**Kick-off: compact wired mechanical keyboard**

Our system-builder customers sell computers for shop counters and small office desks. Their software needs the full 101 keys, with a separate number pad, but the usual keyboard doesn't fit the pull-out shelf. We'll make a mechanical keyboard, with a real switch under every key, that does. Plan for 50,000 a year.

**Size and mass**
- No more than 450 mm wide, 200 mm deep and 50 mm high at the lower slope.
- No more than 1.0 kg.
- Key pitch 19.05 mm. Tops of the home row no more than 30 mm above the desk.

**Typing**
- Stroke at least 3.5 mm, force 40 to 80 cN, 10 million strokes a key.
- A hard 10 N stroke on any key sinks its mounting by no more than 0.5 mm.
- A long key pressed at one end with 1 N goes down level within 1 mm.
- Caps pull off for cleaning and bring nothing else with them.
- Three lock lamps, visible from the typing position.

**Handling**
- A hand leaning with 50 N on the case between the key groups must not jam a key.
- The user can choose a second slope, at least 5 degrees steeper. The chosen slope must hold in use.

**Connection**
- The host has a 5-pin, 180-degree DIN socket with 5 V, ground, clock and data.
- The lead must reach 1.2 m. For packing and carrying it stows inside the keyboard's outline.
- A 30 N pull on the lead must not reach the electrical connections.

**Cost**
- Factory cost under 45 dollars, packed. The switches will take a large share of that, so the rest has to be simple to tool and quick to assemble.

Use is indoors, on a desk, with ordinary dust and damp hands. Processes and suppliers are open.

# The design

**Getting 101 keys onto the shelf**

Width comes first. The usual arrangement, with navigation and arrow keys between the main block and the number pad, is 22.5 key units wide. That is 429 mm, and with the 16 mm side borders I want for screws it reaches 461 mm, over the 450 mm limit. So I put the navigation keys above the number pad and tuck the arrows into the lower right corner of the main block. Main block 15 units, gap half a unit, right block 4 units: 19.5 units, or 371.5 mm. The case becomes 404 mm wide. The price is a deeper field of 7.25 units, 138 mm, which a 179 mm case still holds.

**What carries the switches**

I buy the switches: the standard MX type, linear, 60 cN, 4 mm travel. A switch of our own would need its own life programme, and we use 5 million a year.

They could clip into a steel plate or stand on the circuit board. A 1.5 mm plate of the board's outline, less 101 square holes of 14 mm, weighs about 37,600 mm² × 1.5 × 0.00785 = 440 g. The keyboard comes to 890 g without it, so the plate breaks the 1 kg limit, and it costs money too. The switches go on the board.

The board then needs support. Held only at its front and rear, 1.6 mm of glass epoxy spans 141 mm. As a long plate it sinks 0.0169 × 10 × 141² / 6,970 = 0.48 mm under 10 N, before its holes or the tray's own give are counted. That uses up the whole allowance. So the tray has a rib under each row of switches (broken above the feet), 5.5 mm ahead of the row's centre, because the soldered terminals lie behind it. The ribs are 1.1 mm thick at the board and at most about 1.5 mm where they meet the 2.4 mm floor, to limit sink marks.

The matrix is 7 rows by 18 columns, enough for 126 positions, and needs a diode at each key against phantom characters. Diodes and controller are still to be placed on the board.

**Slope, height and the stowed lead**

The lead settles the wedge shape. A straight lead would have to be folded and tied to stow; a coiled one gathers itself. With 4 mm lead on a 5.5 mm centre-line radius, the coil is 15 mm across and 41 turns hold 41 × 34.8 mm = 1.43 m. It lies in a channel under the rear edge, behind the board, where four nibs hold coil and plug.

At the front, the arrow switches' centre bosses end 1.2 mm above the tray's floor. Lowering the whole board by another millimetre would leave 0.2 mm. At the rear the coil must stay off the desk. With the depth at the arrows kept and 5 degrees of slope, the coil would hang 1.7 mm below the underside, and the pads stand only 1.5 mm proud. So the slope is 6 degrees. That puts the middles of the home-row caps 31 mm above the desk, 1 mm over target. The slope stays, because the lead has to stow, so the home-row caps must come down instead, from 8.1 mm high to 7 (F and J, scooped 0.35 mm deeper, only to 7.35): 31 − 1.1 = 29.9 mm. Their roofs must shrink from 1.5 mm to about 0.8, which leaves 0.2 mm over the switches at full stroke.

**Long keys that stay level**

Five caps are two units long or more. On a single stem they would tilt and bind when struck at an end. Each gets two sliders in housings clipped to the board, linked by a U-shaped wire. Pressing one end turns the wire, and its other arm pulls the far slider down. The spans are the standard 23.8 mm, and 114.3 mm for the space bar.

Pulling such a cap must not drag the stabiliser out. I make the slider's cross 1.22 mm thick against a 1.17 mm socket, only 0.05 mm tight, where the switch's 1.27 mm arm is 0.1 mm tight. Lugs stop the slider in its housing, and barbs hold the housing in the board. I estimate that a new cap lets go at about 25 N and a damp housing at about 35 N; both need testing.

**Feet without loose springs**

The cost aim rules out separate detent springs and their assembly. Instead, a tongue cut into the tray's pocket roof rides on a cam on the foot's hub. It is 2.4 mm thick, and its nose is 26 mm from the root. The cam lifts it 2 mm, so the strain is 3 × 2.4 × 2 / (2 × 26²) = 1.1%. ABS takes that once, which is one reason for ABS in tray and feet; cheaper polystyrene is too brittle. Repeated folding is to be tested, with the slits' square inner corners rounded first. The foot opens 110 degrees, past upright, so weight on the keyboard presses it against its stop. The toe then lifts the rear by 7.3 degrees.

**Case and tooling**

At 50,000 a year, tray, top case and caps are injection moulded in ABS. I keep both case moulds to a straight pull with no side slides. The foot's cradles, the strain relief's slot and the nibs are therefore all open upward, so that core steel can reach them.

Eleven screws, 2.9 × 13, go in from below. Snap hooks would save them but wouldn't clamp the board. Eight screws grip the board between the tray's posts and the top case's bosses; three close the rear. A pointed pin in a hole and two in slots locate the board. Eleven props carry the deck and the narrow bars round the arrows down to the board.

The strain relief has a 7 mm square neck between 12 mm flanges. It drops into a slot in the channel's end wall, and a prop of the top case keeps it there.

The housings are nylon, for their springy clips, and do need two slides. The sliders are acetal, which runs well on nylon. Wires are stainless steel, bent on a former. Pads and labels are die cut. Switches, lamps, header, screws and made-up lead are bought.

**Assembly**

Small parts are soldered first. Stabilisers are put together and clipped in, hook first, then switches, lamps and header are soldered, with the stabilisers' hooks and prongs masked from the solder. On the tray go feet, pads and rating label. The lead's inner end passes up through a window in the channel's roof, and its relief is pressed into the slot. The board drops onto its pins, the lead is plugged in, the top case goes on and the screws are driven. Coil and plug clip into the channel. Indicator label and caps come last.

**Check against the brief**

- Keys and pitch: met, 101 at 19.05 mm.
- Size: met, 404 mm wide, about 180 mm deep as it stands and 43 mm high over the rear caps.
- Mass: met, 890 g.
- Home row: missed, 31 mm against 30.
- Stroke: met, 4 mm; at the bottom a cap's skirt clears the switch's flange by 0.6 mm, and a long key's sliders clear the board by only 0.2 mm.
- Force and life: to be tested. The single keys rest on the switch's rating; the long keys add stabiliser friction.
- Sink under 10 N: to be tested; I estimate just under 0.4 mm at the worst key.
- Long keys level: to be tested. On the space bar, 1 N at the end twists the wire by 0.1 mm at the slider; jaw and clip add 0.25 and 0.1 mm of play. Nothing takes up that play, so some rattle is possible.
- Caps pull off alone: missed at the tight end of the fit, otherwise to be tested, and the weakest point. A new cap at the tight end of the fit could grip with 45 N and unclip a damp housing, which holds only about 35 N. Each housing must be screwed to the board from below instead of hanging on its sprung prong, which adds ten small screws and their driving to the cost.
- Lamps: placing met, three windows in the deck behind the number row, whose caps hide them only from below about 15 degrees above the desk. The controller must still drive them.
- 50 N on the case: to be tested; I estimate 0.6 mm of sink behind the number row. Caps clear the openings by about 0.9 mm.
- Second slope: met, 7.3 degrees more. Whether the feet hold is to be tested; the open toes are bare plastic and grip less than the pads.
- Host connection: plug and wiring met by the bought lead, with its 5-pin DIN plug; the controller that talks to the host is still to be designed in.
- Lead: stowing met, inside the outline. Reach likely missed, and to be tested: the coil holds 1.43 m of lead, but 1.2 m of reach pulls it most of the way straight, to about 7 times its closed 164 mm, where such leads usually stretch up to 5 times. It needs about 60 turns, and a channel some 76 mm longer. The coil's radius is only 1.4 times the lead's size, so the supplier must heat-set it.
- 30 N pull: to be tested. The flange bears on about 77 mm², 0.4 MPa.
- Cost: not costed; parts, moulds, labour and packing must be priced against the 45 dollars before release. The missing plate, the straight-pull case moulds and the moulded-in foot springs serve it.

Nothing is sealed against a spill; the brief doesn't ask for it. Ordinary dust and damp hands it does name: the switch maker must still confirm the contacts for both.

**Not yet in the model below**

All of these must be drawn before release:

- Lower home-row caps with thinner roofs; today's stand 1 mm too high.
- Screwed stabiliser housings; cleaning could otherwise pull a long key apart.
- Diodes and controller; without them no keystroke reaches the host properly.
- The longer coil and channel, and rounded slit corners at the feet's tongues.

design.py (build123d, millimetres) builds the pieces and their assembly, and ends with product, the parts list, where each made piece names the folder of its shop programs. Its other words: bodies: what moves as one, the first standing still; joins: how the copies of a body hold; joints: a tree, each at 0 in the pose drawn; holds_by: the pair that keeps a setting, or hand, or load; lifted: off the floor for this move; stops: copies that meet at the end of a range; loops: pins that close a linkage; followers: pushed along until they touch; cables: drawn only; order: each copy with the way it comes from, and how far; show: about six seconds of the product at work; along: threaded on before the wire is fixed; limbs: a latch, tab or flap that bends as part of its piece; yearly: how many are made in a year; spec: the ratings, loads, sizes and flows of such a product; turn: leaves its place by turning. Part 1 of 2:

FILE: design.py
"""Compact 101-key mechanical keyboard. Case, board and switches are drawn about the middle of the board's top face."""
from collections import Counter, namedtuple
from functools import cache
from itertools import pairwise
from math import atan2, cos, degrees, radians, sin, tan

from build123d import *

U = 19.05
GRID_LEFT, GRID_REAR = -9.75 * U, 67.8
GROUP_GAP = 0.27  # between the groups of the function row, in units
F1, F5, F9 = (1 + GROUP_GAP + k * (4 + GROUP_GAP) for k in range(3))

# Case
CASE_W, CASE_D, CASE_R = 404, 179, 7
WALL, DRAFT, RIB_DRAFT, EDGE_R = 2.4, 2, 0.75, 3
DECK_Z, SEAM_Z = 12.5, 3  # heights over the board
BEVEL_W, BEVEL_ANGLE, CREASE_R = 14, 14, 5
KEY_GAP, OPENING_R, OPENING_EDGE, COLLAR_T, COLLAR_Z = 0.4, 0.6, 0.4, 2.2, 7.5
SLOPE, TRAY_DEPTH = 6, 13.5  # depth under the middle of the board
LIP_T, LIP_H, LIP_LEAD, PLAY = 1, 1.5, 0.5, 0.2  # lip in the seam
FRONT_Y, BAND_Y, STRIP_X = -73, 40.5, 105  # the deck ahead of the keys, behind the number row and beside the number pad
BAY_LEFT, BAY_RIGHT, BAY_Y, BAY_D, BAY_Z = -190, 74, 78.5, 15.2, -6  # channel for the coiled lead
BOARD_SCREWS = [(x, y) for x in (-193, -50, 50, 193) for y in (FRONT_Y, BAND_Y)]  # they clamp the board between the halves
REAR_SCREWS = [(x, BAY_Y) for x in (-120, 0, 120)]
SCREWS = BOARD_SCREWS + REAR_SCREWS
SCREW_D, SCREW_L, SCREW_Z, HEAD_D, HEAD_H = 2.9, 13, -3.4, 5.5, 2.4
BOSS_D, PILOT_D, POST_D, SCREW_HOLE_D, COUNTERBORE_D = 5.8, 2.3, 9, 3.5, 6.2
PROP_W, BAR_PROP_W = 6, 3.5  # props carry the deck, and the bars round the arrows, on the board
PROPS = [(x, BAND_Y) for x in (-126, -88, 12, STRIP_X)] + [(STRIP_X, y) for y in (6, -13)]
BAR_PROPS = [(14.125, 5.125), *[(across, 6.125) for across in (13.125, 14.125, 15.375, 16.375)]]  # at the bars' corners, in units
PIN_D, PIN_TIP, PIN_HOLE_D, PIN_SLOT_L = 3.6, 2, 4, 5
HOLE_PIN, SLOT_PINS = (0, FRONT_Y), [(x, FRONT_Y) for x in (-135, 135)]  # a hole and two slots locate the board
RIB_T, RIB_AHEAD = 1.1, 5.5  # a rib lies ahead of each switch's boss, clear of the solder joints
ROW_RIBS = [(0, F9 + 4, 0), (15.5, 19.5, 0), (15.5, 19.5, 1), (0, 19.5, 2), (0, 19.5, 3), (0, 19.5, 4), (0, 14, 5), (15.5, 18.5, 5),
            (14.25, 15.25, 5.25), (18.5, 19.5, 5.5), (0, 13, 6), (16.5, 19.5, 6), (13.25, 16.25, 6.25)]  # from, to, row, in units
CROSS_RIBS, CROSS_RIB_Z = (-178, -STRIP_X, -65, -25, 25, 65, STRIP_X, 178), -4.5
LABEL_W, LABEL_D, LABEL_R, FILM_T, RECESS = 23, 20, 1, 0.25, 0.5
LABEL_X, LABEL_Y = GRID_LEFT + 14.68 * U, GRID_REAR - U / 2
LAMP_PITCH, LAMP_AHEAD, WINDOW_D = 7.3, 5.5, 2.5
LAMPS = [(LABEL_X + k * LAMP_PITCH, LABEL_Y - LAMP_AHEAD) for k in (-1, 0, 1)]
LED_D, LED_H, LED_PITCH, SPACER_H = 3, 5.3, 2.54, 5  # under the label
RATING_W, RATING_D = 70, 35
PAD_W, PAD_D, PAD_T, PAD_R = 20, 10, 2, 2
PADS = [(x, y) for x in (-178, 0, 178) for y in (-76, 58)]  # the middle pair keeps the tray from sagging

# Tilt feet
PIVOT_Y, PIVOT_Z, PIVOT_D, PIVOT_L = 56, 3.6, 3, 1.7
FEET = [(x, PIVOT_Y, PIVOT_Z) for x in (-148, 148)]
FOOT_W, FOOT_L, FOOT_OPEN, HUB_R, LEG_T, LEG_GAP, TOE_BAR, FOOT_RIB = 28, 22, 110, 3, 2.8, 1.8, 3.5, 2.6
FOOT_MIDDLE, LEG_ROOT = FOOT_W - 2 * (LEG_T + LEG_GAP), TOE_BAR - HUB_R - FOOT_L
CAM_R, CAM_FROM, CAM_TO, CAM_EDGE = 6, 15.5, 99, 0.5  # angles from the hub's top toward the rear; each end preloads the nose by 0.5
NOSE_LIFT, NOSE_FRONT, NOSE_REAR = 2, 50, 35  # the steep flank holds the foot open, the gentle one folded
POCKET_L, SCOOP_L, TONGUE_W, TONGUE_L, TONGUE_TIP, TONGUE_Z, SLIT = 27, 12, 18, 26, 4, CAM_R + 0.3, 1.5

# Board and the standard faces of an MX key switch
BOARD_W, BOARD_FRONT, BOARD_T = 395, -77.5, 1.6
SWITCH_HOLES = [(0, 0, 4), (-5.08, 0, 1.7), (5.08, 0, 1.7)]
TERMINALS, TERMINAL_HOLE_D, PIN_REACH = [(2.54, 5.08), (-3.81, 2.54)], 1.5, 3.3
SWITCH_W, SWITCH_H, TRAVEL = 15.6, 11.6, 4
CROSS_L, CROSS_THICK, CROSS_THIN, CROSS_H = 4, 1.27, 1.1, 3.6
STEM_W, STEM_D, STEM_Z, STEM_STOP_Z = 7, 5.6, 5.2, 9.6
HEADER_AT, HEADER_PITCH, CONTACT_Z = (LABEL_X, 61), 2, 2.4  # standard 4-way PH header
HEADER_MOUTH, SOCKET_ROOM = 6.25, (8.8, 4.85, 3.8)
CONTACT_XS = [(k - 1.5) * HEADER_PITCH for k in range(4)]

# Coiled lead, stowed in its bay
RELIEF_W, NECK_W, FLANGE_T, BOOT_L, LEAD_D, CORE_D = 12, 7, 3.5, 7, 4, 1.1
GROOVE_W = WALL + 2 * PLAY
WAY_IN_L = 23  # window in the bay's roof: the lead bends down through it at R10 while its relief slides into the slot
RELIEF_X, RELIEF_Z = BAY_RIGHT + WALL / 2 + 0.1, BAY_Z - RELIEF_W / 2
COIL_R, COIL_TURNS, PLUG_D = 5.5, 41, 15  # a retractile lead, heat-set on a mandrel
RUN_OUT_L, RUN_OUT_STEPS = 19, 6  # each end of the coil opens gradually, and enters its boot in line
COIL_X = RELIEF_X - GROOVE_W / 2 - FLANGE_T - BOOT_L - RUN_OUT_L
COIL_Z, PLUG_X = BAY_Z - PLUG_D / 2, COIL_X - COIL_TURNS * LEAD_D - RUN_OUT_L
NIB_XS, NIB_W, NIB_Y, NIB_Z = (-165, -95, -35, 35), 6, BAY_Y - 6.8, COIL_Z - 3.3  # they keep coil and plug in the bay
EXIT_X, EXIT_Z = 50, -17.5  # in use the lead leaves by a notch in the rear wall

# Stabilisers for the standard MX board holes
SHORT_SPAN, LONG_SPAN = 23.8, 114.3
HOOK_HOLE, PRONG_HOLE = (-8.24, 4), (7, 3.05)  # y, diameter
TOWER_W, TOWER_D, TOWER_H, GUIDE_PLAY, WINDOW_W, WINDOW_H = 7.6, 9.6, 9, 0.3, 2.4, 6.4
CHEEK_T, FLOOR_T, CLIP_H, CLIP_FRONT, CLIP_SLIT_L = 2.1, 1.2, 4.9, -10.4, 3.3
HOOK_W, HOOK_Y, BARB, BARB_Z = 2.4, -9.8, 0.8, -BOARD_T - 0.3
BARB_RAMP, BARB_RISE = 0.2, 0.1  # each barb wedges on the board with a short ramp; its land, rising on the prong, holds when a cap is pulled
PRONG_W, PRONG_T, PRONG_Y, BRIDGE_W, BRIDGE_T, BRIDGE_Z = 2.2, 1.1, 8.05, 6, 1.2, 5
SHOULDER_Z, GUSSET_L, GUSSET_T = 0.3, 2.8, 1  # above the board the prong is as wide as its bridge
SLIDER_W, SLIDER_D, SLIDER_Z, SPINE_T, LUG_W, LUG_H, JAW_Y, JAW_GAP = 4, 6.8, 4.2, 1.4, 5.6, 1.6, -0.3, 1.85
SLIDER_CROSS_T = 1.22  # 0.05 tight in the standard MX socket, so that a cap lets go before the housing's barbs do
WIRE_D, WIRE_R, WIRE_Y, WIRE_Z, ARM_L, ARM_ANGLE, CLIP_D = 1.6, 1.6, -8.6, 3, 10, 22, 1.7
JAW_Z = WIRE_Z + (JAW_Y - WIRE_Y) * tan(radians(ARM_ANGLE))
ARM_SWING = ARM_ANGLE - degrees(atan2(JAW_Z - TRAVEL - WIRE_Z, JAW_Y - WIRE_Y))

# Keycaps
CAP_GAP, CAP_WALL, CAP_EDGE, SKIRT_Z = 0.95, 1.5, 0.4, 10.6
SIDE_LEAN, FRONT_LEAN, REAR_LEAN = 2.9, 3.9, 0.3  # how far the top stands in from the skirt
SKIRT_R, TOP_FRONT_R, TOP_REAR_R = 0.5, 1.7, 0.9
ROWS = {1: (10, -2), 2: (8.4, 2.5), 3: (8.1, 6), 4: (8.7, 11)}  # each profile's height and tilt to the rear
DISH, SCOOP, CROWN = 0.65, 1, 0.8  # usual dish, that of F and J, and the space bar's crown
CAP_BOSS_L, CAP_BOSS_W = 6.4, 5.5  # oval, along the shoulder that it stands on
SOCKET_L, SOCKET_T, LEAD_IN, LEAD_IN_ANGLE = 4.1, 1.17, 0.9, 8  # standard MX socket, 0.1 tight on the cross's thick arm
DOT_D, DOT_Y = 1.2, 1.5
CAP_SIZES = {"Keycap backspace": (2, 1), "Keycap tab": (1.5, 1), "Keycap backslash": (1.5, 1), "Keycap caps lock": (1.25, 1),
             "Keycap enter": (2.25, 1), "Keycap left shift": (2.25, 1), "Keycap right shift": (1.75, 1),
             "Keycap control": (1.5, 1), "Space bar": (7, 1), "Keycap pad enter": (1, 2)}  # units centred on the switch
CAPS_LOCK_W, STEP = 1.75, 0.65  # whole width in units, and the step's share of the height
LAYOUT = [  # left end and row in units, cap, keys
    (0, 0, "Keycap row 1 grey", "Esc"), (F1, 0, "Keycap row 1", "F1 F2 F3 F4"),
    (F5, 0, "Keycap row 1 grey", "F5 F6 F7 F8"), (F9, 0, "Keycap row 1", "F9 F10 F11 F12"),
    (15.5, 0, "Keycap row 1 grey", "Insert Home PageUp Print"), (15.5, 1, "Keycap row 1 grey", "Delete End PageDown ScrollLock"),
    (0, 2, "Keycap row 1", "Grave N1 N2 N3 N4 N5 N6 N7 N8 N9 N0 Minus Equals"), (13, 2, "Keycap backspace", "Backspace"),
    (15.5, 2, "Keycap row 1 grey", "NumLock Divide Multiply Pause"),
    (0, 3, "Keycap tab", "Tab"), (1.5, 3, "Keycap row 2", "Q W E R T Y U I O P LeftBracket RightBracket"),
    (13.5, 3, "Keycap backslash", "Backslash"), (15.5, 3, "Keycap row 2", "Pad7 Pad8 Pad9"), (18.5, 3, "Keycap row 2 grey", "Subtract"),
    (0, 4, "Keycap caps lock", "CapsLock"), (1.75, 4, "Keycap row 3", "A S D"), (4.75, 4, "Keycap scooped", "F"),
    (5.75, 4, "Keycap row 3", "G H"), (7.75, 4, "Keycap scooped", "J"), (8.75, 4, "Keycap row 3", "K L Semicolon Quote"),
    (12.75, 4, "Keycap enter", "Enter"), (15.5, 4, "Keycap row 3", "Pad4"), (16.5, 4, "Keycap dotted", "Pad5"),
    (17.5, 4, "Keycap row 3", "Pad6"), (18.5, 4, "Keycap row 3 grey", "Add"),
    (0, 5, "Keycap left shift", "LeftShift"), (2.25, 5, "Keycap row 4", "Z X C V B N M Comma Period Slash"),
    (12.25, 5, "Keycap right shift", "RightShift"), (14.25, 5.25, "Keycap row 4 grey", "Up"),
    (15.5, 5, "Keycap row 4", "Pad1 Pad2 Pad3"), (18.5, 5, "Keycap pad enter", "PadEnter"),
    (0, 6, "Keycap control", "LeftControl LeftAlt"), (3, 6, "Space bar", "Space"), (10, 6, "Keycap control", "RightAlt RightControl"),
    (13.25, 6.25, "Keycap row 4 grey", "Left Down Right"), (16.5, 6, "Keycap row 4", "Pad0 Decimal")]
OPENINGS = [  # corners in units
    *[[(a, 0), (a, 1), (b, 1), (b, 0)] for a, b in ((0, 1), (F1, F1 + 4), (F5, F5 + 4), (F9, F9 + 4))],
    [(0, 2), (0, 7), (13, 7), (13, 6), (14, 6), (14, 5), (15, 5), (15, 2)],
    [(14.25, 5.25), (14.25, 6.25), (13.25, 6.25), (13.25, 7.25), (16.25, 7.25), (16.25, 6.25), (15.25, 6.25), (15.25, 5.25)],
    [(15.5, 0), (15.5, 6), (16.5, 6), (16.5, 7), (19.5, 7), (19.5, 0)]]

CREASE = Pos(0, BEVEL_W - CASE_D / 2, DECK_Z) * Rot(BEVEL_ANGLE, 0, 0)  # the front bevel
UNDER = Pos(0, 0, -TRAY_DEPTH) * Rot(-SLOPE, 0, 0)  # the tray's underside
DESK = Pos(0, 0, PAD_T - RECESS)
TILTED = DESK * UNDER.inverse()
ON_Z = (Align.CENTER, Align.CENTER, Align.MIN)
Key = namedtuple("Key", "name cap copy x y row span turn")


def grid(across, down):
    return GRID_LEFT + across * U, GRID_REAR - down * U


def stabiliser_span(units):
    return 0 if units < 2 else SHORT_SPAN if units < 3 else LONG_SPAN


def lay_keys():
    count = Counter()
    for left, row, cap, names in LAYOUT:
        w, d = CAP_SIZES.get(cap, (1, 1))
        for k, name in enumerate(names.split()):
            count[cap] += 1
            yield Key(name, cap, f"{cap}-{count[cap]}", *grid(left + (k + 0.5) * w, row + d / 2), int(row), stabiliser_span(max(w, d)), 90 * (d > w))


KEYS = list(lay_keys())
LONG_KEYS = sorted((key for key in KEYS if key.span), key=lambda key: key.span)
WIRES = [Pos(key.x, key.y) * Rot(0, 0, key.turn) * Pos(0, WIRE_Y, WIRE_Z) * Rot(ARM_ANGLE, 0, 0) for key in LONG_KEYS]
STABILISERS = [Pos(key.x, key.y) * Rot(0, 0, key.turn) * Pos(side * key.span / 2, 0) for key in LONG_KEYS for side in (-1, 1)]


def top_form(inset):
    """The top case as a solid, inset from its outside."""
    with BuildPart() as form:
        with BuildSketch(Plane.XY.offset(SEAM_Z)):
            RectangleRounded(CASE_W - 2 * inset, CASE_D - 2 * inset, CASE_R - inset)
        extrude(amount=DECK_Z - SEAM_Z - inset, taper=DRAFT)
        split(bisect_by=Plane(CREASE).offset(-inset), keep=Keep.BOTTOM)
        fillet(form.edges().filter_by(Axis.X).group_by(Axis.Z)[-1].sort_by(Axis.Y)[0], CREASE_R - inset)
        tops = [face for face in form.faces() if face.normal_at().Z > 0.5]
        fillet(Shell(tops).edges().filter_by(lambda edge: sum(edge in face.edges() for face in tops) == 1), EDGE_R - inset)
    return form.part


def key_openings(margin):
    """The seven openings, from the collars' lower edge up through the deck."""
    with BuildPart() as openings:
        for corners in OPENINGS:
            with BuildSketch(Plane.XY.offset(COLLAR_Z)) as outline:
                Polygon(*[grid(*corner) for corner in corners], align=None)
                offset(amount=KEY_GAP + margin, kind=Kind.INTERSECTION)
                fillet(outline.vertices(), OPENING_R)
            extrude(amount=DECK_Z - COLLAR_Z + 1, taper=-RIB_DRAFT)
    return openings.part


def prop(width):
    """The section of a prop: two crossed ribs."""
    with BuildSketch() as sketch:
        Rectangle(width, RIB_T)
        Rectangle(RIB_T, width)
    return sketch.sketch


def make_top_case():
    with BuildPart() as case:
        add(key_openings(COLLAR_T))  # collars round the openings, screw bosses and props
        with BuildSketch():
            with Locations(SCREWS):
                Circle(BOSS_D / 2)
            with Locations(PROPS):
                add(prop(PROP_W))
            with Locations([grid(*corner) for corner in BAR_PROPS]):
                add(prop(BAR_PROP_W))
        extrude(amount=DECK_Z, taper=-RIB_DRAFT)
        with BuildSketch(Plane.XY.offset(BAY_Z)):  # this prop holds the strain relief down in its slot
            with Locations((RELIEF_X, BAY_Y)):
                add(prop(PROP_W))
        extrude(amount=DECK_Z - BAY_Z, taper=-RIB_DRAFT)
        with Locations([Pos(x, y) * Rot(180, 0, 0) for x, y in SCREWS]):
            CounterSinkHole(PILOT_D / 2, SCREW_D / 2 + 0.1, DECK_Z, 60)
        split(bisect_by=Plane(CREASE).offset(-WALL / 2), keep=Keep.BOTTOM)
        split(bisect_by=Plane.XY.offset(DECK_Z - WALL / 2), keep=Keep.BOTTOM)
        add(top_form(0) - top_form(WALL))
        add(key_openings(0), mode=Mode.SUBTRACT)
        fillet([edge for wire in case.faces().sort_by(Axis.Z)[-1].inner_wires() for edge in wire.edges()], OPENING_EDGE)
        with BuildSketch(Plane.XY.offset(SEAM_Z)):
            inset = WALL - LIP_T - PLAY
            RectangleRounded(CASE_W - 2 * inset, CASE_D - 2 * inset, CASE_R - inset)
            RectangleRounded(CASE_W - 2 * WALL - 1, CASE_D - 2 * WALL - 1, CASE_R - WALL, mode=Mode.SUBTRACT)
        extrude(amount=LIP_H + PLAY, mode=Mode.SUBTRACT)
        with BuildSketch(Plane.XY.offset(DECK_Z)):
            with Locations((LABEL_X, LABEL_Y)):
                RectangleRounded(LABEL_W + 2 * PLAY, LABEL_D + 2 * PLAY, LABEL_R + PLAY)
        extrude(amount=-RECESS, mode=Mode.SUBTRACT)
        with Locations([(x, y, DECK_Z) for x, y in LAMPS]):
            Hole(WINDOW_D / 2, WALL + 0.1)
    return case.part


def foot_pocket(inset):
    """About the pivot: a shallow pocket on whose rear wall the open foot leans, and a deep one for cam, tongue and finger."""
    lean = radians(FOOT_OPEN - 90)
    stop, slant = (HUB_R + PIVOT_Z * sin(lean)) / cos(lean), tan(lean - radians(DRAFT))
    shallow = [(z, FOOT_W, POCKET_L, stop - (z + PIVOT_Z) * slant) for z in (HUB_R + PLAY + inset, -CAM_R)]
    deep = [(TONGUE_Z + inset, TONGUE_W + 2 * SLIT, POCKET_L - inset / 2, CAM_R - 0.2),
            (-CAM_R, TONGUE_W + 2 * SLIT, POCKET_L + SCOOP_L + inset / 2, CAM_R + 1.5)]
    with BuildPart() as pocket:
        for sections in (shallow, deep):
            for (z, width, front, rear), flare in zip(sections, (0, 0.2)):
                with BuildSketch(Plane.XY.offset(z)):
                    with Locations((0, rear + inset)):
                        Rectangle(width + 2 * (PLAY + inset + flare), front + rear + 2 * inset, align=(Align.CENTER, Align.MAX))
            loft(ruled=True)
    return pocket.part


def tray_form(inset):
    """The tray as a solid, inset from its outside, with the lead's bay and the feet's pockets."""
    with BuildPart() as form:
        with BuildSketch(Plane.XY.offset(SEAM_Z)):
            RectangleRounded(CASE_W - 2 * inset, CASE_D - 2 * inset, CASE_R - inset)
        extrude(amount=-2 * TRAY_DEPTH - SEAM_Z, taper=DRAFT)
        split(bisect_by=Plane(UNDER).offset(inset))
        fillet(form.faces().sort_by(Axis.Z)[0].edges(), EDGE_R - inset)
        with BuildSketch(Plane.XY.offset(BAY_Z + inset)):
            with Locations(((BAY_LEFT + BAY_RIGHT) / 2, BAY_Y)):
                RectangleRounded(BAY_RIGHT - BAY_LEFT + 2 * inset, BAY_D + 2 * inset, 1 + inset)
        extrude(amount=-2 * TRAY_DEPTH, taper=-DRAFT / 2, mode=Mode.SUBTRACT)
        with Locations([UNDER * Pos(pivot) for pivot in FEET]):
            add(foot_pocket(inset), mode=Mode.SUBTRACT)
    return form.part


def tray_bores():
    """Openings from below: the screws' counterbores and the lead's exit."""
    with BuildPart() as bores:
        with BuildSketch(Plane.XY.offset(SCREW_Z)):
            with Locations(SCREWS):
                Circle(COUNTERBORE_D / 2)
        extrude(amount=-2 * TRAY_DEPTH, taper=-RIB_DRAFT)
        with BuildSketch(Plane.XY.offset(EXIT_Z)):
            with Locations((EXIT_X, CASE_D / 2)):
                Rectangle(LEAD_D + PLAY, BAY_D)
        extrude(amount=-TRAY_DEPTH, taper=-DRAFT)
    return bores.part


def tray_windows():
    """Openings from above: a round cradle for each pivot, the strain relief's slot and way in, and a window over each nib."""
    eye = PIVOT_D + PLAY
    with BuildPart() as cradles:
        with GridLocations(FOOT_W + WALL + 1, 0, 2, 1):
            Cylinder(eye / 2, WALL + 1, rotation=(0, 90, 0))
        with BuildSketch():
            with GridLocations(FOOT_W + WALL + 1, 0, 2, 1):
                Rectangle(WALL + 1, eye)
        extrude(amount=TONGUE_Z + WALL, taper=-DRAFT)
    with BuildPart() as windows:
        with Locations([(UNDER * Pos(pivot)).position for pivot in FEET]):
            add(cradles.part)
        with BuildSketch(Plane.XY.offset(RELIEF_Z - NECK_W / 2)):
            with Locations((RELIEF_X, BAY_Y)):
                Rectangle(2 * WALL, NECK_W)
        extrude(amount=RELIEF_W + WALL, taper=-RIB_DRAFT)
        with BuildSketch(Plane.XY.offset(BAY_Z)):
            with Locations((BAY_RIGHT, BAY_Y)):
                Rectangle(WAY_IN_L, RELIEF_W + 1, align=(Align.MAX, Align.CENTER))
        extrude(amount=WALL + 1, taper=-DRAFT)
        with BuildSketch(Plane.XY.offset(NIB_Z)):
            with Locations([(x, NIB_Y) for x in NIB_XS]):
                Rectangle(NIB_W, 4, align=(Align.CENTER, Align.MAX))
        extrude(amount=BAY_Z + WALL + 1 - NIB_Z, taper=-DRAFT)
    return windows.part


def tongue_nose():
    """About the pivot, as moulded: either end of the cam lifts it by the preload, the cam's round by NOSE_LIFT."""
    apex = CAM_R - NOSE_LIFT - CAM_EDGE * (1 / cos(radians((NOSE_FRONT + NOSE_REAR) / 2)) - 1)
    front, rear = ((TONGUE_Z - apex) / tan(radians(flank)) for flank in (NOSE_FRONT, NOSE_REAR))
    with BuildPart() as nose:
        with BuildSketch(Plane.YZ) as profile:
            Polygon((0, apex), (rear, TONGUE_Z), (-front, TONGUE_Z), align=None)
            fillet(profile.vertices().sort_by(Axis.Y)[0], CAM_EDGE)
        extrude(amount=TONGUE_W / 2, both=True)
    return nose.part

def make_tray():
    pivots = [Plane(UNDER * Pos(pivot)) for pivot in FEET]
    with BuildPart() as ribs:
        with BuildSketch(Plane.XY.offset(-BOARD_T)):
            for left, right, row in ROW_RIBS:
                with Locations(Vector(grid((left + right) / 2, row + 0.5)) - (0, RIB_AHEAD)):
                    Rectangle((right - left) * U - 2, RIB_T)
            with Locations([(x, PIVOT_Y) for x, _, _ in FEET]):  # room for the tongues
                Rectangle(TONGUE_W + 4 * SLIT, TONGUE_L, align=(Align.CENTER, Align.MAX), mode=Mode.SUBTRACT)
            with Locations([(x, GRID_REAR + 0.5) for x in CROSS_RIBS]):  # rests for the board's rear edge
                Rectangle(RIB_T, 4)
            with Locations(PROPS):
                add(prop(PROP_W))
            with Locations(BOARD_SCREWS):
                Circle(POST_D / 2)
        extrude(amount=-2 * TRAY_DEPTH, taper=-RIB_DRAFT)
        with BuildSketch(Plane.XY.offset(CROSS_RIB_Z)):
            with Locations([(x, 0) for x in CROSS_RIBS]):
                Rectangle(RIB_T, CASE_D)
        extrude(amount=-2 * TRAY_DEPTH, taper=-RIB_DRAFT)
        with BuildSketch():
            with Locations(REAR_SCREWS):
                Circle(POST_D / 2)
            with Locations(HOLE_PIN, *SLOT_PINS):
                Circle(PIN_D / 2)
        extrude(amount=-2 * TRAY_DEPTH, taper=-RIB_DRAFT)
        with Locations(HOLE_PIN, *SLOT_PINS):
            Cone(PIN_D / 2, PIN_D / 5, PIN_TIP, align=ON_Z)
        add(tray_form(WALL / 2), mode=Mode.INTERSECT)
    with BuildPart() as lip:
        with BuildSketch(Plane.XY.offset(SEAM_Z)):
            for inset, mode in ((WALL - LIP_T, Mode.ADD), (WALL, Mode.SUBTRACT)):
                RectangleRounded(CASE_W - 2 * inset, CASE_D - 2 * inset, CASE_R - inset, mode=mode)
        extrude(amount=LIP_H)
        chamfer(lip.faces().sort_by(Axis.Z)[-1].outer_wire().edges(), LIP_LEAD)
    with BuildPart() as nib:
        with BuildSketch(Plane.YZ):
            with Locations((NIB_Y, NIB_Z)):
                Polygon((0, 0), (-2, 0), (-2, -3.5), (-1.2, -3.5), (0, -0.5), align=None)
        extrude(amount=NIB_W / 2, both=True)
    with BuildPart() as tray:
        add(tray_form(0))
        add(tray_form(WALL), mode=Mode.SUBTRACT)
        add([ribs.part, lip.part])
        with Locations([(x, 0) for x in NIB_XS]):
            add(nib.part)
        add([tray_bores(), tray_windows()], mode=Mode.SUBTRACT)
        with Locations(SCREWS):
            Hole(SCREW_HOLE_D / 2, -SCREW_Z)
        for pivot in pivots:
            with BuildSketch(pivot.offset(TONGUE_Z)):  # slits free the detent's tongue
                with Locations((0, -TONGUE_L)):
                    Rectangle(TONGUE_W + 2 * SLIT, TONGUE_L + TONGUE_TIP + SLIT, align=(Align.CENTER, Align.MIN))
                    Rectangle(TONGUE_W, TONGUE_L + TONGUE_TIP, align=(Align.CENTER, Align.MIN), mode=Mode.SUBTRACT)
            extrude(amount=2 * WALL, dir=(0, 0, 1), mode=Mode.SUBTRACT)
            add(pivot.location * tongue_nose())
            with BuildSketch(pivot.offset(HUB_R)):  # rests for the folded toe
                with Locations([(side * (FOOT_W - LEG_T) / 2, -FOOT_L) for side in (-1, 1)]):
                    Rectangle(2, 4)
            extrude(amount=WALL / 2)
        with BuildSketch(Plane(UNDER)):
            RectangleRounded(RATING_W + 1, RATING_D + 1, PAD_R + 0.5)
            with Locations(PADS):
                RectangleRounded(PAD_W + 1, PAD_D + 1, PAD_R + 0.5)
        extrude(amount=RECESS / cos(radians(SLOPE)), dir=(0, 0, 1), mode=Mode.SUBTRACT)
    return tray.part


def make_foot():  # folded, about its pivot
    pitch = (FOOT_MIDDLE - FOOT_RIB) / 2
    with BuildPart() as foot:
        with BuildSketch(Plane.YZ):
            with Locations((-FOOT_L / 2, 0)):
                SlotCenterToCenter(FOOT_L, 2 * HUB_R)
        extrude(amount=FOOT_W / 2, both=True)
        with BuildSketch(Plane.YZ):
            Circle(PIVOT_D / 2)
        extrude(amount=FOOT_W / 2 + PIVOT_L, both=True)
        chamfer(foot.edges().group_by(Axis.X)[0] + foot.edges().group_by(Axis.X)[-1], 0.3)
        with BuildSketch(*[Plane.YZ.offset(k * pitch) for k in (-1, 0, 1)]) as cam:  # one on each rib; the nose drops off its ends
            with BuildLine():
                arc = CenterArc((0, 0), CAM_R, 90 - CAM_TO, CAM_TO - CAM_FROM)
                Polyline(arc @ 1, (0, 0), arc @ 0)
            make_face()
            fillet(cam.vertices().sort_by(Axis.X)[1:], CAM_EDGE)
        extrude(amount=FOOT_RIB / 2, both=True)
        with BuildSketch():  # two gaps free the legs, which spring in to let the pivots reach their cradles
            with Locations((0, LEG_ROOT)):
                with GridLocations(FOOT_MIDDLE + LEG_GAP, 0, 2, 1):
                    SlotOverall(2 * FOOT_L, LEG_GAP, 90, align=(Align.MIN, Align.CENTER))
        extrude(amount=HUB_R, both=True, mode=Mode.SUBTRACT)
        with BuildSketch():  # two grooves leave three ribs
            with Locations((0, 1 - FOOT_L)):
                with GridLocations(pitch, 0, 2, 1):
                    RectangleRounded(pitch - FOOT_RIB, 2 * FOOT_L, 1, align=(Align.CENTER, Align.MIN))
        extrude(amount=CAM_R, taper=-DRAFT / 2, mode=Mode.SUBTRACT)
    return foot.part


def cross(thick=CROSS_THICK):
    """The cross of a standard MX stem."""
    with BuildSketch() as sketch:
        Rectangle(CROSS_L, thick)
        Rectangle(CROSS_THIN, CROSS_L)
    return sketch.sketch


def cap_outline(w, d, share, inset):
    """The section of a cap of w x d units at that share of its height."""
    with BuildSketch() as outline:
        with Locations((0, share * (FRONT_LEAN - REAR_LEAN) / 2)):
            Rectangle(w * U - CAP_GAP - 2 * (share * SIDE_LEAN + inset), d * U - CAP_GAP - share * (FRONT_LEAN + REAR_LEAN) - 2 * inset)
        front, rear = outline.vertices().group_by(Axis.Y)
        fillet(front, SKIRT_R + (TOP_FRONT_R - SKIRT_R) * share * (not inset))
        fillet(outline.vertices().group_by(Axis.Y)[-1], SKIRT_R + (TOP_REAR_R - SKIRT_R) * share * (not inset))
    return outline.sketch


def cap_plane(profile, share=1, inset=0):
    height, tilt = profile
    return Plane(Pos(0, 0, height * share - inset) * Rot(-tilt, 0, 0))


def cap_form(profile, w, d, dish, inset, base=0):
    """A cap as a solid, inset from its outside. A dish is hollow from side to side; a negative one is crowned from front to rear."""
    top = cap_plane(profile, 1, inset)
    chord = w * U - CAP_GAP - 2 * SIDE_LEAN if dish > 0 else d * U - CAP_GAP - FRONT_LEAN - REAR_LEAN
    radius = chord ** 2 / (8 * dish)
    with BuildPart() as form:
        with BuildSketch(cap_plane(profile, base, inset) if base else Plane.XY):
            add(cap_outline(w, d, base and base - inset / profile[0], inset))
        with BuildSketch(top.offset(0.1)):
            add(cap_outline(w, d, 1 - inset / profile[0], inset))
        loft(ruled=True)
        if dish > 0:
            with Locations(top.location * Pos(0, 0, radius - dish)):
                Cylinder(radius, 2 * d * U, rotation=(90, 0, 0), mode=Mode.SUBTRACT)
        else:
            with Locations(top.location * Pos(0, (FRONT_LEAN - REAR_LEAN) / 2, radius)):
                Cylinder(-radius, 2 * w * U, rotation=(0, 90, 0), mode=Mode.INTERSECT)
        fillet(form.faces().sort_by(Axis.Z)[-1].edges(), CAP_EDGE)
    return form.part


@cache
def cap_boss():
    """A boss with the standard MX cross socket: lead-in, seat, and coring up to the roof."""
    foot, seat = SWITCH_H - SKIRT_Z, CROSS_H + 0.1
    flare = 2 * LEAD_IN * tan(radians(LEAD_IN_ANGLE))
    with BuildPart() as boss:
        with BuildSketch(Plane.XY.offset(foot)):
            SlotOverall(CAP_BOSS_L, CAP_BOSS_W)
        extrude(amount=SWITCH_H, taper=-RIB_DRAFT)
        for z, depth, wider, taper in ((foot, LEAD_IN, flare, LEAD_IN_ANGLE), (foot, seat, 0, 0), (foot + seat, SWITCH_H, 0, RIB_DRAFT)):
            for turn in (0, 90):
                with BuildSketch(Plane.XY.offset(z)):
                    Rectangle(SOCKET_L + wider, SOCKET_T + wider, turn)
                extrude(amount=depth, taper=taper, mode=Mode.SUBTRACT)
    return boss.part


def hollow_cap(outside, room, bosses=((0, 0),)):
    """Shells a cap and gives it a boss for each stem."""
    with BuildPart() as hollow:
        add(room)
        with Locations(*bosses):
            add(cap_boss(), mode=Mode.SUBTRACT)
    with BuildPart() as cap:
        add(outside)
        add(hollow.part, mode=Mode.SUBTRACT)
    return cap.part


@cache
def plain_cap(profile, w=1, d=1, dish=DISH):
    half = stabiliser_span(max(w, d)) / 2
    bosses = [Pos(0, s) if d > w else Pos(s, 0) * Rot(0, 0, 90 * (s != 0)) for s in sorted({-half, 0, half})]
    return hollow_cap(cap_form(profile, w, d, dish, 0), cap_form(profile, w, d, dish, CAP_WALL), bosses)


def make_cap_row_1():
    return plain_cap(ROWS[1])


def make_cap_row_2():
    return plain_cap(ROWS[2])


def make_cap_row_3():
    return plain_cap(ROWS[3])


def make_cap_row_4():
    return plain_cap(ROWS[4])


def make_cap_scooped():
    return plain_cap(ROWS[3], dish=SCOOP)


def make_cap_dotted():
    with BuildPart() as cap:
        add(make_cap_row_3())
        with Locations(cap_plane(ROWS[3]).location * Pos(0, DOT_Y, -DISH - DOT_D / 6)):
            Sphere(DOT_D / 2)
    return cap.part


def make_cap_backspace():
    return plain_cap(ROWS[1], *CAP_SIZES["Keycap backspace"])


def make_cap_tab():
    return plain_cap(ROWS[2], *CAP_SIZES["Keycap tab"])


def make_cap_enter():
    return plain_cap(ROWS[3], *CAP_SIZES["Keycap enter"])


def make_cap_left_shift():
    return plain_cap(ROWS[4], *CAP_SIZES["Keycap left shift"])


def make_cap_right_shift():
    return plain_cap(ROWS[4], *CAP_SIZES["Keycap right shift"])


def make_cap_control():
    return plain_cap(ROWS[4], *CAP_SIZES["Keycap control"])


def make_space_bar():
    return plain_cap(ROWS[4], *CAP_SIZES["Space bar"], -CROWN)


def make_cap_pad_enter():
    return plain_cap((ROWS[4][0], 0), *CAP_SIZES["Keycap pad enter"])


def make_cap_caps_lock():
    raised, forms = CAP_SIZES["Keycap caps lock"][0], []
    for inset in (0, CAP_WALL):
        with BuildPart() as form:
            for plane, share in ((Plane.XY, 0), (cap_plane(ROWS[3], STEP, inset), STEP - inset / ROWS[3][0])):
                with BuildSketch(plane):
                    with Locations(((CAPS_LOCK_W - raised) * U / 2, 0)):
                        add(cap_outline(CAPS_LOCK_W, 1, share, inset))
            loft(ruled=True)
            add(cap_form(ROWS[3], raised, 1, DISH, inset, STEP))
        forms.append(form.part)
    return hollow_cap(*forms)


def make_switch():  # the fixed part of a standard MX key switch
    with BuildPart() as switch:
        with BuildSketch():
            Rectangle(13, 13)
        extrude(amount=5, taper=-5)
        with Locations((0, 0, 5)):
            Box(SWITCH_W, SWITCH_W, 1, align=ON_Z)
        with BuildSketch(Plane.XY.offset(6)):
            Rectangle(14, 14)
        extrude(amount=5, taper=21)
        with Locations((0, 0, 11)):
            Box(STEM_W + 1.4, STEM_D + 1.2, SWITCH_H - 11, align=ON_Z)
        with Locations((0, 0, STEM_Z - TRAVEL)):
            Box(STEM_W + PLAY, STEM_D + PLAY, SWITCH_H, align=ON_Z, mode=Mode.SUBTRACT)
            Box(STEM_W + 2 + PLAY, STEM_D + PLAY, STEM_STOP_Z - STEM_Z + TRAVEL, align=ON_Z, mode=Mode.SUBTRACT)
        with BuildSketch():
            for x, y, d in SWITCH_HOLES:
                with Locations((x, y)):
                    Circle(d / 2 - 0.04)
            with Locations(TERMINALS):
                Rectangle(1.2, 0.4)
        extrude(amount=-PIN_REACH)
    return switch.part


def make_stem():  # the moving part of the switch
    with BuildPart() as stem:
        with Locations((0, 0, STEM_Z)):
            Box(STEM_W, STEM_D, SWITCH_H - STEM_Z, align=ON_Z)
            Box(STEM_W + 2, STEM_D, STEM_STOP_Z - STEM_Z, align=ON_Z)
        with BuildSketch(Plane.XY.offset(SWITCH_H)):
            add(cross())
        extrude(amount=CROSS_H)
    return stem.part


def make_stabiliser_housing():
    root, tip = TOWER_D / 2 - 0.6, BARB_Z - 1.2
    room = 2 * (GUIDE_PLAY + TOWER_H * tan(radians(RIB_DRAFT)))
    with BuildPart() as prong:
        with BuildSketch(Plane.YZ):
            with Locations((PRONG_Y, 0)):
                Polygon((-PRONG_T - 0.1, BRIDGE_Z), (-PRONG_T, tip), (-PLAY, tip), (BARB, BARB_Z - 0.1), (BARB, BARB_Z + BARB_RISE),
                        (BARB_RAMP, BARB_Z), (0, -BOARD_T), (-0.1, BRIDGE_Z), align=None)
        extrude(amount=BRIDGE_W / 2, both=True)
        with BuildSketch(Plane.XZ):
            Rectangle(PRONG_W, -2 * tip)
            with Locations((0, BRIDGE_Z)):
                Trapezoid(BRIDGE_W, BRIDGE_Z - SHOULDER_Z, 90 - DRAFT, rotation=180, align=(Align.CENTER, Align.MIN))
        extrude(amount=-PRONG_Y - BARB, mode=Mode.INTERSECT)
    with BuildPart() as housing:
        with BuildSketch():
            RectangleRounded(TOWER_W, TOWER_D, 0.5)
        extrude(amount=TOWER_H, taper=RIB_DRAFT)
        with BuildSketch():  # two cheeks with the wire's clips
            with Locations((0, CLIP_FRONT)):
                with GridLocations(TOWER_W - CHEEK_T - 0.1, 0, 2, 1):
                    Rectangle(CHEEK_T - 0.1, -CLIP_FRONT - root, align=(Align.CENTER, Align.MIN))
        extrude(amount=CLIP_H, taper=RIB_DRAFT)
        with BuildSketch(Plane.YZ):
            with Locations(Pos(WIRE_Y, WIRE_Z) * Rot(0, 0, ARM_ANGLE)):
                Circle(CLIP_D / 2)
                Rectangle(3, WIRE_D - PLAY, align=(Align.MAX, Align.CENTER))
            with Locations((WIRE_Y, WIRE_Z + 0.1)):  # a slit lets the upper jaw spring
                Rectangle(CLIP_SLIT_L, 1, align=(Align.MIN, Align.CENTER))
        extrude(amount=TOWER_W, both=True, mode=Mode.SUBTRACT)
        with Locations((0, HOOK_Y)):  # floor between the cheeks
            Box(TOWER_W - CHEEK_T, -HOOK_Y - root, FLOOR_T, align=(Align.CENTER, Align.MIN, Align.MIN))
        with BuildSketch(Plane.YZ):  # rigid hook
            with Locations((HOOK_Y, 0)):
                Polygon((1.2, 0), (0, 0), (0, -BOARD_T), (-BARB_RAMP, BARB_Z), (-BARB, BARB_Z), (-BARB, BARB_Z - 0.5), (0.1, tip), (1.2, tip), align=None)
        extrude(amount=HOOK_W / 2, both=True)
        with Locations((0, root, BRIDGE_Z)):  # a bridge with two gussets, and the sprung prong that hangs from it
            Box(BRIDGE_W, PRONG_Y - 0.1 - root, BRIDGE_T, align=(Align.CENTER, Align.MIN, Align.MIN))
        with BuildSketch(*[Plane.YZ.offset(side * (BRIDGE_W - GUSSET_T) / 2) for side in (-1, 1)]):
            with Locations((TOWER_D / 2 - PLAY, BRIDGE_Z + BRIDGE_T)):
                Polygon((0, 0), (GUSSET_L, 0), (0, GUSSET_L), align=None)
        extrude(amount=GUSSET_T / 2, both=True)
        add(prong.part)
        with BuildSketch():  # guide for the slider
            Rectangle(SLIDER_W + room, SLIDER_D + room)
        extrude(amount=TOWER_H, taper=RIB_DRAFT, mode=Mode.SUBTRACT)
        with BuildSketch():  # grooves whose ends stop the slider's lugs when a cap is pulled off
            with Locations((0, (SLIDER_D - SPINE_T) / 2)):
                Rectangle(LUG_W + 2 * GUIDE_PLAY + 0.1, SPINE_T + room)
        extrude(amount=SLIDER_Z + LUG_H + 0.4, taper=RIB_DRAFT, mode=Mode.SUBTRACT)
        with BuildSketch():  # room for the cap's boss
            SlotOverall(CAP_BOSS_L + room, CAP_BOSS_W + room, 90)
        extrude(amount=TOWER_H, taper=RIB_DRAFT, mode=Mode.SUBTRACT)
        with BuildSketch(Plane.XY.offset(WINDOW_H)):  # window for the wire's arm
            with Locations((0, -TOWER_D / 2 + 0.8)):
                Rectangle(WINDOW_W, 2)
        extrude(amount=-WINDOW_H, taper=-RIB_DRAFT, mode=Mode.SUBTRACT)
    return housing.part


def make_stabiliser_slider():
    side, spine, nose, ledge = SLIDER_D / 2, SLIDER_D / 2 - SPINE_T, JAW_Z + JAW_GAP / 2, JAW_Z - JAW_GAP / 2
    with BuildPart() as slider:
        with BuildSketch(Plane.YZ):  # the jaw flares both ways, so that the wire's arm can rock in it
            Polygon((side, SLIDER_Z), (side, SWITCH_H), (-side, SWITCH_H), (-side, nose + 0.5), (JAW_Y, nose), (spine, nose + 1),
                    (spine, ledge - 0.25), (JAW_Y, ledge), (JAW_Y - 1, ledge - 0.5), (JAW_Y - 1, SLIDER_Z), align=None)
            with Locations((0, SWITCH_H - 2.1)):
                Circle(1, mode=Mode.SUBTRACT)
        extrude(amount=SLIDER_W / 2, both=True)
        with Locations((0, spine, SLIDER_Z)):  # stop lugs
            Box(LUG_W, SPINE_T, LUG_H, align=(Align.CENTER, Align.MIN, Align.MIN))
        with BuildSketch(Plane.XY.offset(SWITCH_H)):
            add(cross(SLIDER_CROSS_T))
        extrude(amount=CROSS_H)
    return slider.part


def stabiliser_wire(span):
    with BuildPart() as wire:
        with BuildLine():
            FilletPolyline((-span / 2, ARM_L), (-span / 2, 0), (span / 2, 0), (span / 2, ARM_L), radius=WIRE_R)
        with BuildSketch(Plane.XZ.offset(-ARM_L)):
            with Locations((-span / 2, 0)):
                Circle(WIRE_D / 2)
        sweep()
    return wire.part


def make_short_wire():
    return stabiliser_wire(SHORT_SPAN)


def make_long_wire():
    return stabiliser_wire(LONG_SPAN)


def make_board():
    holes = [(key.x + x, key.y + y, d) for key in KEYS for x, y, d in SWITCH_HOLES + [(*at, TERMINAL_HOLE_D) for at in TERMINALS]]
    holes += [(*tuple((place * Pos(0, y)).position)[:2], d) for place in STABILISERS for y, d in (HOOK_HOLE, PRONG_HOLE)]
    holes += [(x + side * LED_PITCH / 2, y, 0.9) for x, y in LAMPS for side in (-1, 1)]
    holes += [(HEADER_AT[0] + x, HEADER_AT[1], 0.75) for x in CONTACT_XS] + [(x, y, SCREW_HOLE_D) for x, y in BOARD_SCREWS]
    with BuildPart() as board:
        outline = Wire.make_rect(BOARD_W, GRID_REAR - BOARD_FRONT, Plane((0, (GRID_REAR + BOARD_FRONT) / 2, 0)))
        extrude(Face(outline, [Wire.make_circle(d / 2, Plane((x, y, 0))) for x, y, d in holes]), BOARD_T, dir=(0, 0, 1))
        with BuildSketch():
            with Locations(HOLE_PIN):
                Circle(PIN_HOLE_D / 2)
            with Locations(SLOT_PINS):
                SlotOverall(PIN_SLOT_L, PIN_HOLE_D)
        extrude(amount=BOARD_T, mode=Mode.SUBTRACT)
    return board.part


def make_lamp():  # 3 mm LED on its spacer
    with BuildPart() as lamp:
        Cylinder(LED_D / 2 + 0.5, SPACER_H + 1, align=ON_Z)
        Cylinder(LED_D / 2, SPACER_H + LED_H, align=ON_Z)
        fillet(lamp.edges().sort_by(Axis.Z)[-1], LED_D / 2 - 0.1)
        with BuildSketch():
            with GridLocations(LED_PITCH, 0, 2, 1):
                Rectangle(0.5, 0.5)
        extrude(amount=-PIN_REACH + 0.3)
    return lamp.part

def make_header():  # standard PH header, side entry, facing the rear
    with BuildPart() as header:
        with Locations((0, HEADER_MOUTH)):
            Box(9.9, 7.6, 2 * CONTACT_Z, align=(Align.CENTER, Align.MAX, Align.MIN))
        with Locations((0, HEADER_MOUTH, CONTACT_Z)):
            Box(*SOCKET_ROOM, align=(Align.CENTER, Align.MAX, Align.CENTER), mode=Mode.SUBTRACT)
        with BuildSketch():
            with Locations([(x, 0) for x in CONTACT_XS]):
                Rectangle(0.5, 0.5)
        extrude(amount=-PIN_REACH + 0.3)
    return header.part


def make_header_plug():  # standard PH housing
    w, depth, h = SOCKET_ROOM
    with BuildPart() as plug:
        with Locations((0, HEADER_MOUTH, CONTACT_Z)):
            Box(w + 0.05, depth, h + 0.05, align=(Align.CENTER, Align.MAX, Align.CENTER))
            Box(9.8, 6.85 - depth, 4.5, align=(Align.CENTER, Align.MIN, Align.CENTER))
        with Locations([(x, 6, CONTACT_Z) for x in CONTACT_XS]):
            Box(CORE_D + PLAY, 7, CORE_D + PLAY, mode=Mode.SUBTRACT)
    return plug.part


def make_strain_relief():  # moulded on the lead; its square neck lies in a slot of the bay's end wall, between two flanges
    with BuildPart() as relief:
        Box(GROOVE_W + 2 * FLANGE_T, RELIEF_W, RELIEF_W)
        Box(GROOVE_W, RELIEF_W, RELIEF_W, mode=Mode.SUBTRACT)
        Box(GROOVE_W, NECK_W, NECK_W)
        with Locations(Pos(-GROOVE_W / 2 - FLANGE_T, 0) * Rot(0, -90, 0)):
            Cone(LEAD_D, LEAD_D / 2 + 0.8, BOOT_L, align=ON_Z)
    return relief.part


def make_screw():  # pan-head screw for plastics
    r, head = SCREW_D / 2, HEAD_D / 2
    with BuildPart() as screw:
        with BuildSketch(Plane.XZ):
            Polygon((0, -SCREW_L), (0.3, -SCREW_L), (r, 2.3 - SCREW_L), (r, 0), (head, 0), (head, HEAD_H - 1), (head - 1, HEAD_H), (0, HEAD_H), align=None)
        revolve(axis=Axis.Z)
    return screw.part


def make_din_plug():  # DIN 41524, 5 pins over 180 degrees
    with BuildPart() as plug:
        with BuildSketch(Plane.XZ):
            Polygon((0, 0), (3, 0), (4, 12), (PLUG_D / 2, 16), (PLUG_D / 2, 40), (6.6, 40), (6.6, 49), (6.1, 49), (6.1, 41), (0, 41), align=None)
        revolve(axis=Axis.Z)
        with Locations((0, 0, 41)):
            with PolarLocations(3.5, 5, angular_range=180, endpoint=True):
                Cylinder(0.75, 7, align=ON_Z)
    return plug.part


def make_indicator_label():  # an unbroken film that seals the lamps' windows
    with BuildPart() as label:
        with BuildSketch():
            RectangleRounded(LABEL_W, LABEL_D, LABEL_R)
        extrude(amount=FILM_T)
    return label.part


def make_rating_label():
    with BuildPart() as label:
        with BuildSketch():
            RectangleRounded(RATING_W, RATING_D, PAD_R)
        extrude(amount=FILM_T)
    return label.part


def make_pad():
    with BuildPart() as pad:
        with BuildSketch():
            RectangleRounded(PAD_W, PAD_D, PAD_R)
        extrude(amount=PAD_T)
    return pad.part


def caps(name, cap):
    return [TILTED * Pos(key.x, key.y, SKIRT_Z) * cap for key in KEYS if key.cap == name]


def lead_point(step):
    """The lead's centre line, four steps to a turn of the coil; beyond the coil it runs out to the strain relief and the plug."""
    out = (step - min(max(step, 0), 4 * COIL_TURNS)) / RUN_OUT_STEPS  # -1 at the relief, 0 in the coil, 1 at the plug
    opened, coiled = out * abs(out), (1 - out ** 4) ** 2
    angle = radians(90 * (step - opened * RUN_OUT_STEPS / 2))
    x = COIL_X - step * LEAD_D / 4 - opened * (RUN_OUT_L - RUN_OUT_STEPS * LEAD_D / 4)
    on_coil = Vector(x, BAY_Y + COIL_R * cos(angle), COIL_Z + COIL_R * sin(angle))
    return on_coil * coiled + Vector(x, BAY_Y, RELIEF_Z if out < 0 else COIL_Z) * (1 - coiled)


def at(x, y, z, frame=TILTED):
    return list((frame * Pos(x, y, z)).position)


def way(x, y, z, frame=TILTED):
    return list(Vector(at(x, y, z, frame)) - frame.position)


if __name__ == "__main__":
    switch, stem, housing, slider = make_switch(), make_stem(), make_stabiliser_housing(), make_stabiliser_slider()
    foot, pad, lamp, short_wire, screw = make_foot(), make_pad(), make_lamp(), make_short_wire(), make_screw()
    assembly = Compound(children=[
        TILTED * make_tray(),  # Tray-1
        TILTED * make_top_case(),  # Top case-1
        TILTED * Pos(0, 0, -BOARD_T) * make_board(),  # Board-1
        *[TILTED * Pos(key.x, key.y) * switch for key in KEYS],  # Key switch
        *[TILTED * Pos(key.x, key.y) * stem for key in KEYS],  # Switch stem
        *[TILTED * place * housing for place in STABILISERS],  # Stabiliser housing
        *[TILTED * place * slider for place in STABILISERS],  # Stabiliser slider
        *[TILTED * place * short_wire for place in WIRES[:-1]],  # Short wire
        TILTED * WIRES[-1] * make_long_wire(),  # Long wire-1
        *caps("Keycap row 1", make_cap_row_1()),  # Keycap row 1
        *caps("Keycap row 1 grey", make_cap_row_1()),  # Keycap row 1 grey
        *caps("Keycap row 2", make_cap_row_2()),  # Keycap row 2
        *caps("Keycap row 2 grey", make_cap_row_2()),  # Keycap row 2 grey
        *caps("Keycap row 3", make_cap_row_3()),  # Keycap row 3
        *caps("Keycap row 3 grey", make_cap_row_3()),  # Keycap row 3 grey
        *caps("Keycap row 4", make_cap_row_4()),  # Keycap row 4
        *caps("Keycap row 4 grey", make_cap_row_4()),  # Keycap row 4 grey
        *caps("Keycap scooped", make_cap_scooped()),  # Keycap scooped
        *caps("Keycap dotted", make_cap_dotted()),  # Keycap dotted
        *caps("Keycap backspace", make_cap_backspace()),  # Keycap backspace
        *caps("Keycap tab", make_cap_tab()),  # Keycap tab
        *caps("Keycap backslash", make_cap_tab()),  # Keycap backslash
        *caps("Keycap caps lock", make_cap_caps_lock()),  # Keycap caps lock
        *caps("Keycap enter", make_cap_enter()),  # Keycap enter
        *caps("Keycap left shift", make_cap_left_shift()),  # Keycap left shift
        *caps("Keycap right shift", make_cap_right_shift()),  # Keycap right shift
        *caps("Keycap control", make_cap_control()),  # Keycap control
        *caps("Keycap pad enter", make_cap_pad_enter()),  # Keycap pad enter
        *caps("Space bar", make_space_bar()),  # Space bar
        *[TILTED * Pos(x, y) * lamp for x, y in LAMPS],  # Lock LED
        TILTED * Pos(LABEL_X, LABEL_Y, DECK_Z - RECESS) * make_indicator_label(),  # Indicator label-1
        TILTED * Pos(*HEADER_AT) * make_header(),  # Header-1
        TILTED * Pos(*HEADER_AT) * make_header_plug(),  # Header plug-1
        TILTED * Pos(RELIEF_X, BAY_Y, RELIEF_Z) * make_strain_relief(),  # Strain relief-1
        TILTED * Pos(PLUG_X, BAY_Y, COIL_Z) * Rot(0, -90, 0) * make_din_plug(),  # DIN plug-1
        *[TILTED * Pos(x, y, SCREW_Z) * Rot(180, 0, 0) * screw for x, y in SCREWS],  # Case screw
        *[DESK * Pos(pivot) * foot for pivot in FEET],  # Tilt foot
        *[Pos(x, y) * pad for x, y in PADS],  # Grip pad
        DESK * Pos(0, 0, RECESS - FILM_T) * make_rating_label(),  # Rating label-1
    ])


def copies(name, count):
    return [f"{name}-{k + 1}" for k in range(count)]


LIGHT, GREY, CASE = "#e0e0d0 plastic", "#b4b5a0 plastic", "#ced1c9 plastic"
CAP_PIECES = {  # folder, colour
    **{f"Keycap row {row}{name}": (f"cap_row_{row}", colour) for row in ROWS for name, colour in (("", LIGHT), (" grey", GREY))},
    "Keycap scooped": ("cap_scooped", LIGHT), "Keycap dotted": ("cap_dotted", LIGHT), "Keycap backspace": ("cap_backspace", GREY),
    "Keycap tab": ("cap_tab", GREY), "Keycap backslash": ("cap_tab", LIGHT), "Keycap caps lock": ("cap_caps_lock", GREY),
    "Keycap enter": ("cap_enter", GREY), "Keycap left shift": ("cap_left_shift", GREY), "Keycap right shift": ("cap_right_shift", GREY),
    "Keycap control": ("cap_control", GREY), "Keycap pad enter": ("cap_pad_enter", GREY), "Space bar": ("space_bar", LIGHT)}
SWITCH_NAME = "MX key switch, linear 60 cN, 4 mm travel, 12 V 10 mA, board mount"
UP, DOWN = way(0, 0, 1), way(0, 0, -1)
switches, stems, lamps = copies("Key switch", len(KEYS)), copies("Switch stem", len(KEYS)), copies("Lock LED", len(LAMPS))
housings, sliders = copies("Stabiliser housing", len(STABILISERS)), copies("Stabiliser slider", len(STABILISERS))
wires, feet, pads = [*copies("Short wire", len(WIRES) - 1), "Long wire-1"], copies("Tilt foot", len(FEET)), copies("Grip pad", len(PADS))
sliders_of = {key: sliders[2 * k:2 * k + 2] for k, key in enumerate(LONG_KEYS)}
foot_names = ["left foot", "right foot"]
lead = [["case", at(*lead_point(k)), way(*(lead_point(k + 0.01) - lead_point(k - 0.01)).normalized())]
        for k in range(-RUN_OUT_STEPS, 4 * COIL_TURNS + RUN_OUT_STEPS + 1)]

product = {
    "name": "Compact 101-key mechanical keyboard",
    "yearly": 50000,
    "pieces": {
        "Tray": {"folder": "tray", "material": "ABS", "finish": CASE},
        "Top case": {"folder": "top_case", "material": "ABS", "finish": CASE},
        "Board": {"folder": "board", "material": "FR4", "finish": "black plastic"},
        **{name: {"folder": folder, "material": "ABS", "finish": colour} for name, (folder, colour) in CAP_PIECES.items()},
        "Stabiliser housing": {"folder": "stabiliser_housing", "material": "PA6", "finish": "black plastic"},
        "Stabiliser slider": {"folder": "stabiliser_slider", "material": "acetal (POM)", "finish": "black plastic"},
        "Short wire": {"folder": "short_wire", "material": "stainless steel 304", "finish": "stainless steel"},
        "Long wire": {"folder": "long_wire", "material": "stainless steel 304", "finish": "stainless steel"},
        "Tilt foot": {"folder": "foot", "material": "ABS", "finish": CASE},
        "Grip pad": {"folder": "pad", "material": "rubber", "finish": "black rubber"},
        "Indicator label": {"folder": "indicator_label", "material": "PET", "finish": "#7f887c clear plastic"},
        "Rating label": {"folder": "rating_label", "material": "PET", "finish": "white plastic"},
        "Key switch": {"bought": SWITCH_NAME, "material": "PA6-GF30", "finish": "black plastic", "grams": 1.4},
        "Switch stem": {"bought": SWITCH_NAME, "material": "acetal (POM)", "finish": "black plastic", "grams": 0.3},
        "Case screw": {"bought": f"TAPPING {SCREW_D}x{SCREW_L}"},
        # Lamp and spacer are bought apart, and the lead's plugs and relief come as one made-up lead
        "Lock LED": {"bought": "LED 3 mm green 2 V 20 mA on a nylon spacer", "material": "PC", "finish": "#3f5a42 plastic", "grams": 0.3},
        "Header": {"bought": "PH header connector, 4 way, 2 mm pitch, side entry, 2 A", "material": "PA6", "finish": "white plastic", "grams": 0.4},
        "Header plug": {"bought": "PH crimp connector, 4 way, 2 A, on the lead", "material": "PA6", "finish": "white plastic", "grams": 0.3},
        "Strain relief": {"bought": "strain relief with a 7 mm square neck, moulded on the lead", "material": "TPE", "finish": CASE, "grams": 1},
        "DIN plug": {"bought": "DIN 41524 5-pin plug, moulded on the coiled 4-core lead", "material": "PVC", "finish": CASE, "grams": 12}},
    "bodies": {
        "case": ["Tray-1"],
        **{f"key {key.name}": [stem, key.copy, *sliders_of.get(key, [])] for key, stem in zip(KEYS, stems)},
        **{f"{key.name} wire": [wire] for key, wire in zip(LONG_KEYS, wires)},
        **{name: [foot] for name, foot in zip(foot_names, feet)}},
    "joins": [
        ["DIN plug-1", "Tray-1", "snap"],
        ["Header plug-1", "Header-1", "press"],  # held by its contacts and its lock bumps
        ["Indicator label-1", "Top case-1", "glue"],
        *[[copy, "Tray-1", "glue"] for copy in (*pads, "Rating label-1")],
        *[[copy, "Board-1", "solder"] for copy in (*switches, *lamps, "Header-1")],
        *[[copy, "Board-1", "snap"] for copy in housings],
        *[[key.copy, copy, "press"] for key, stem in zip(KEYS, stems) for copy in (stem, *sliders_of.get(key, []))]],
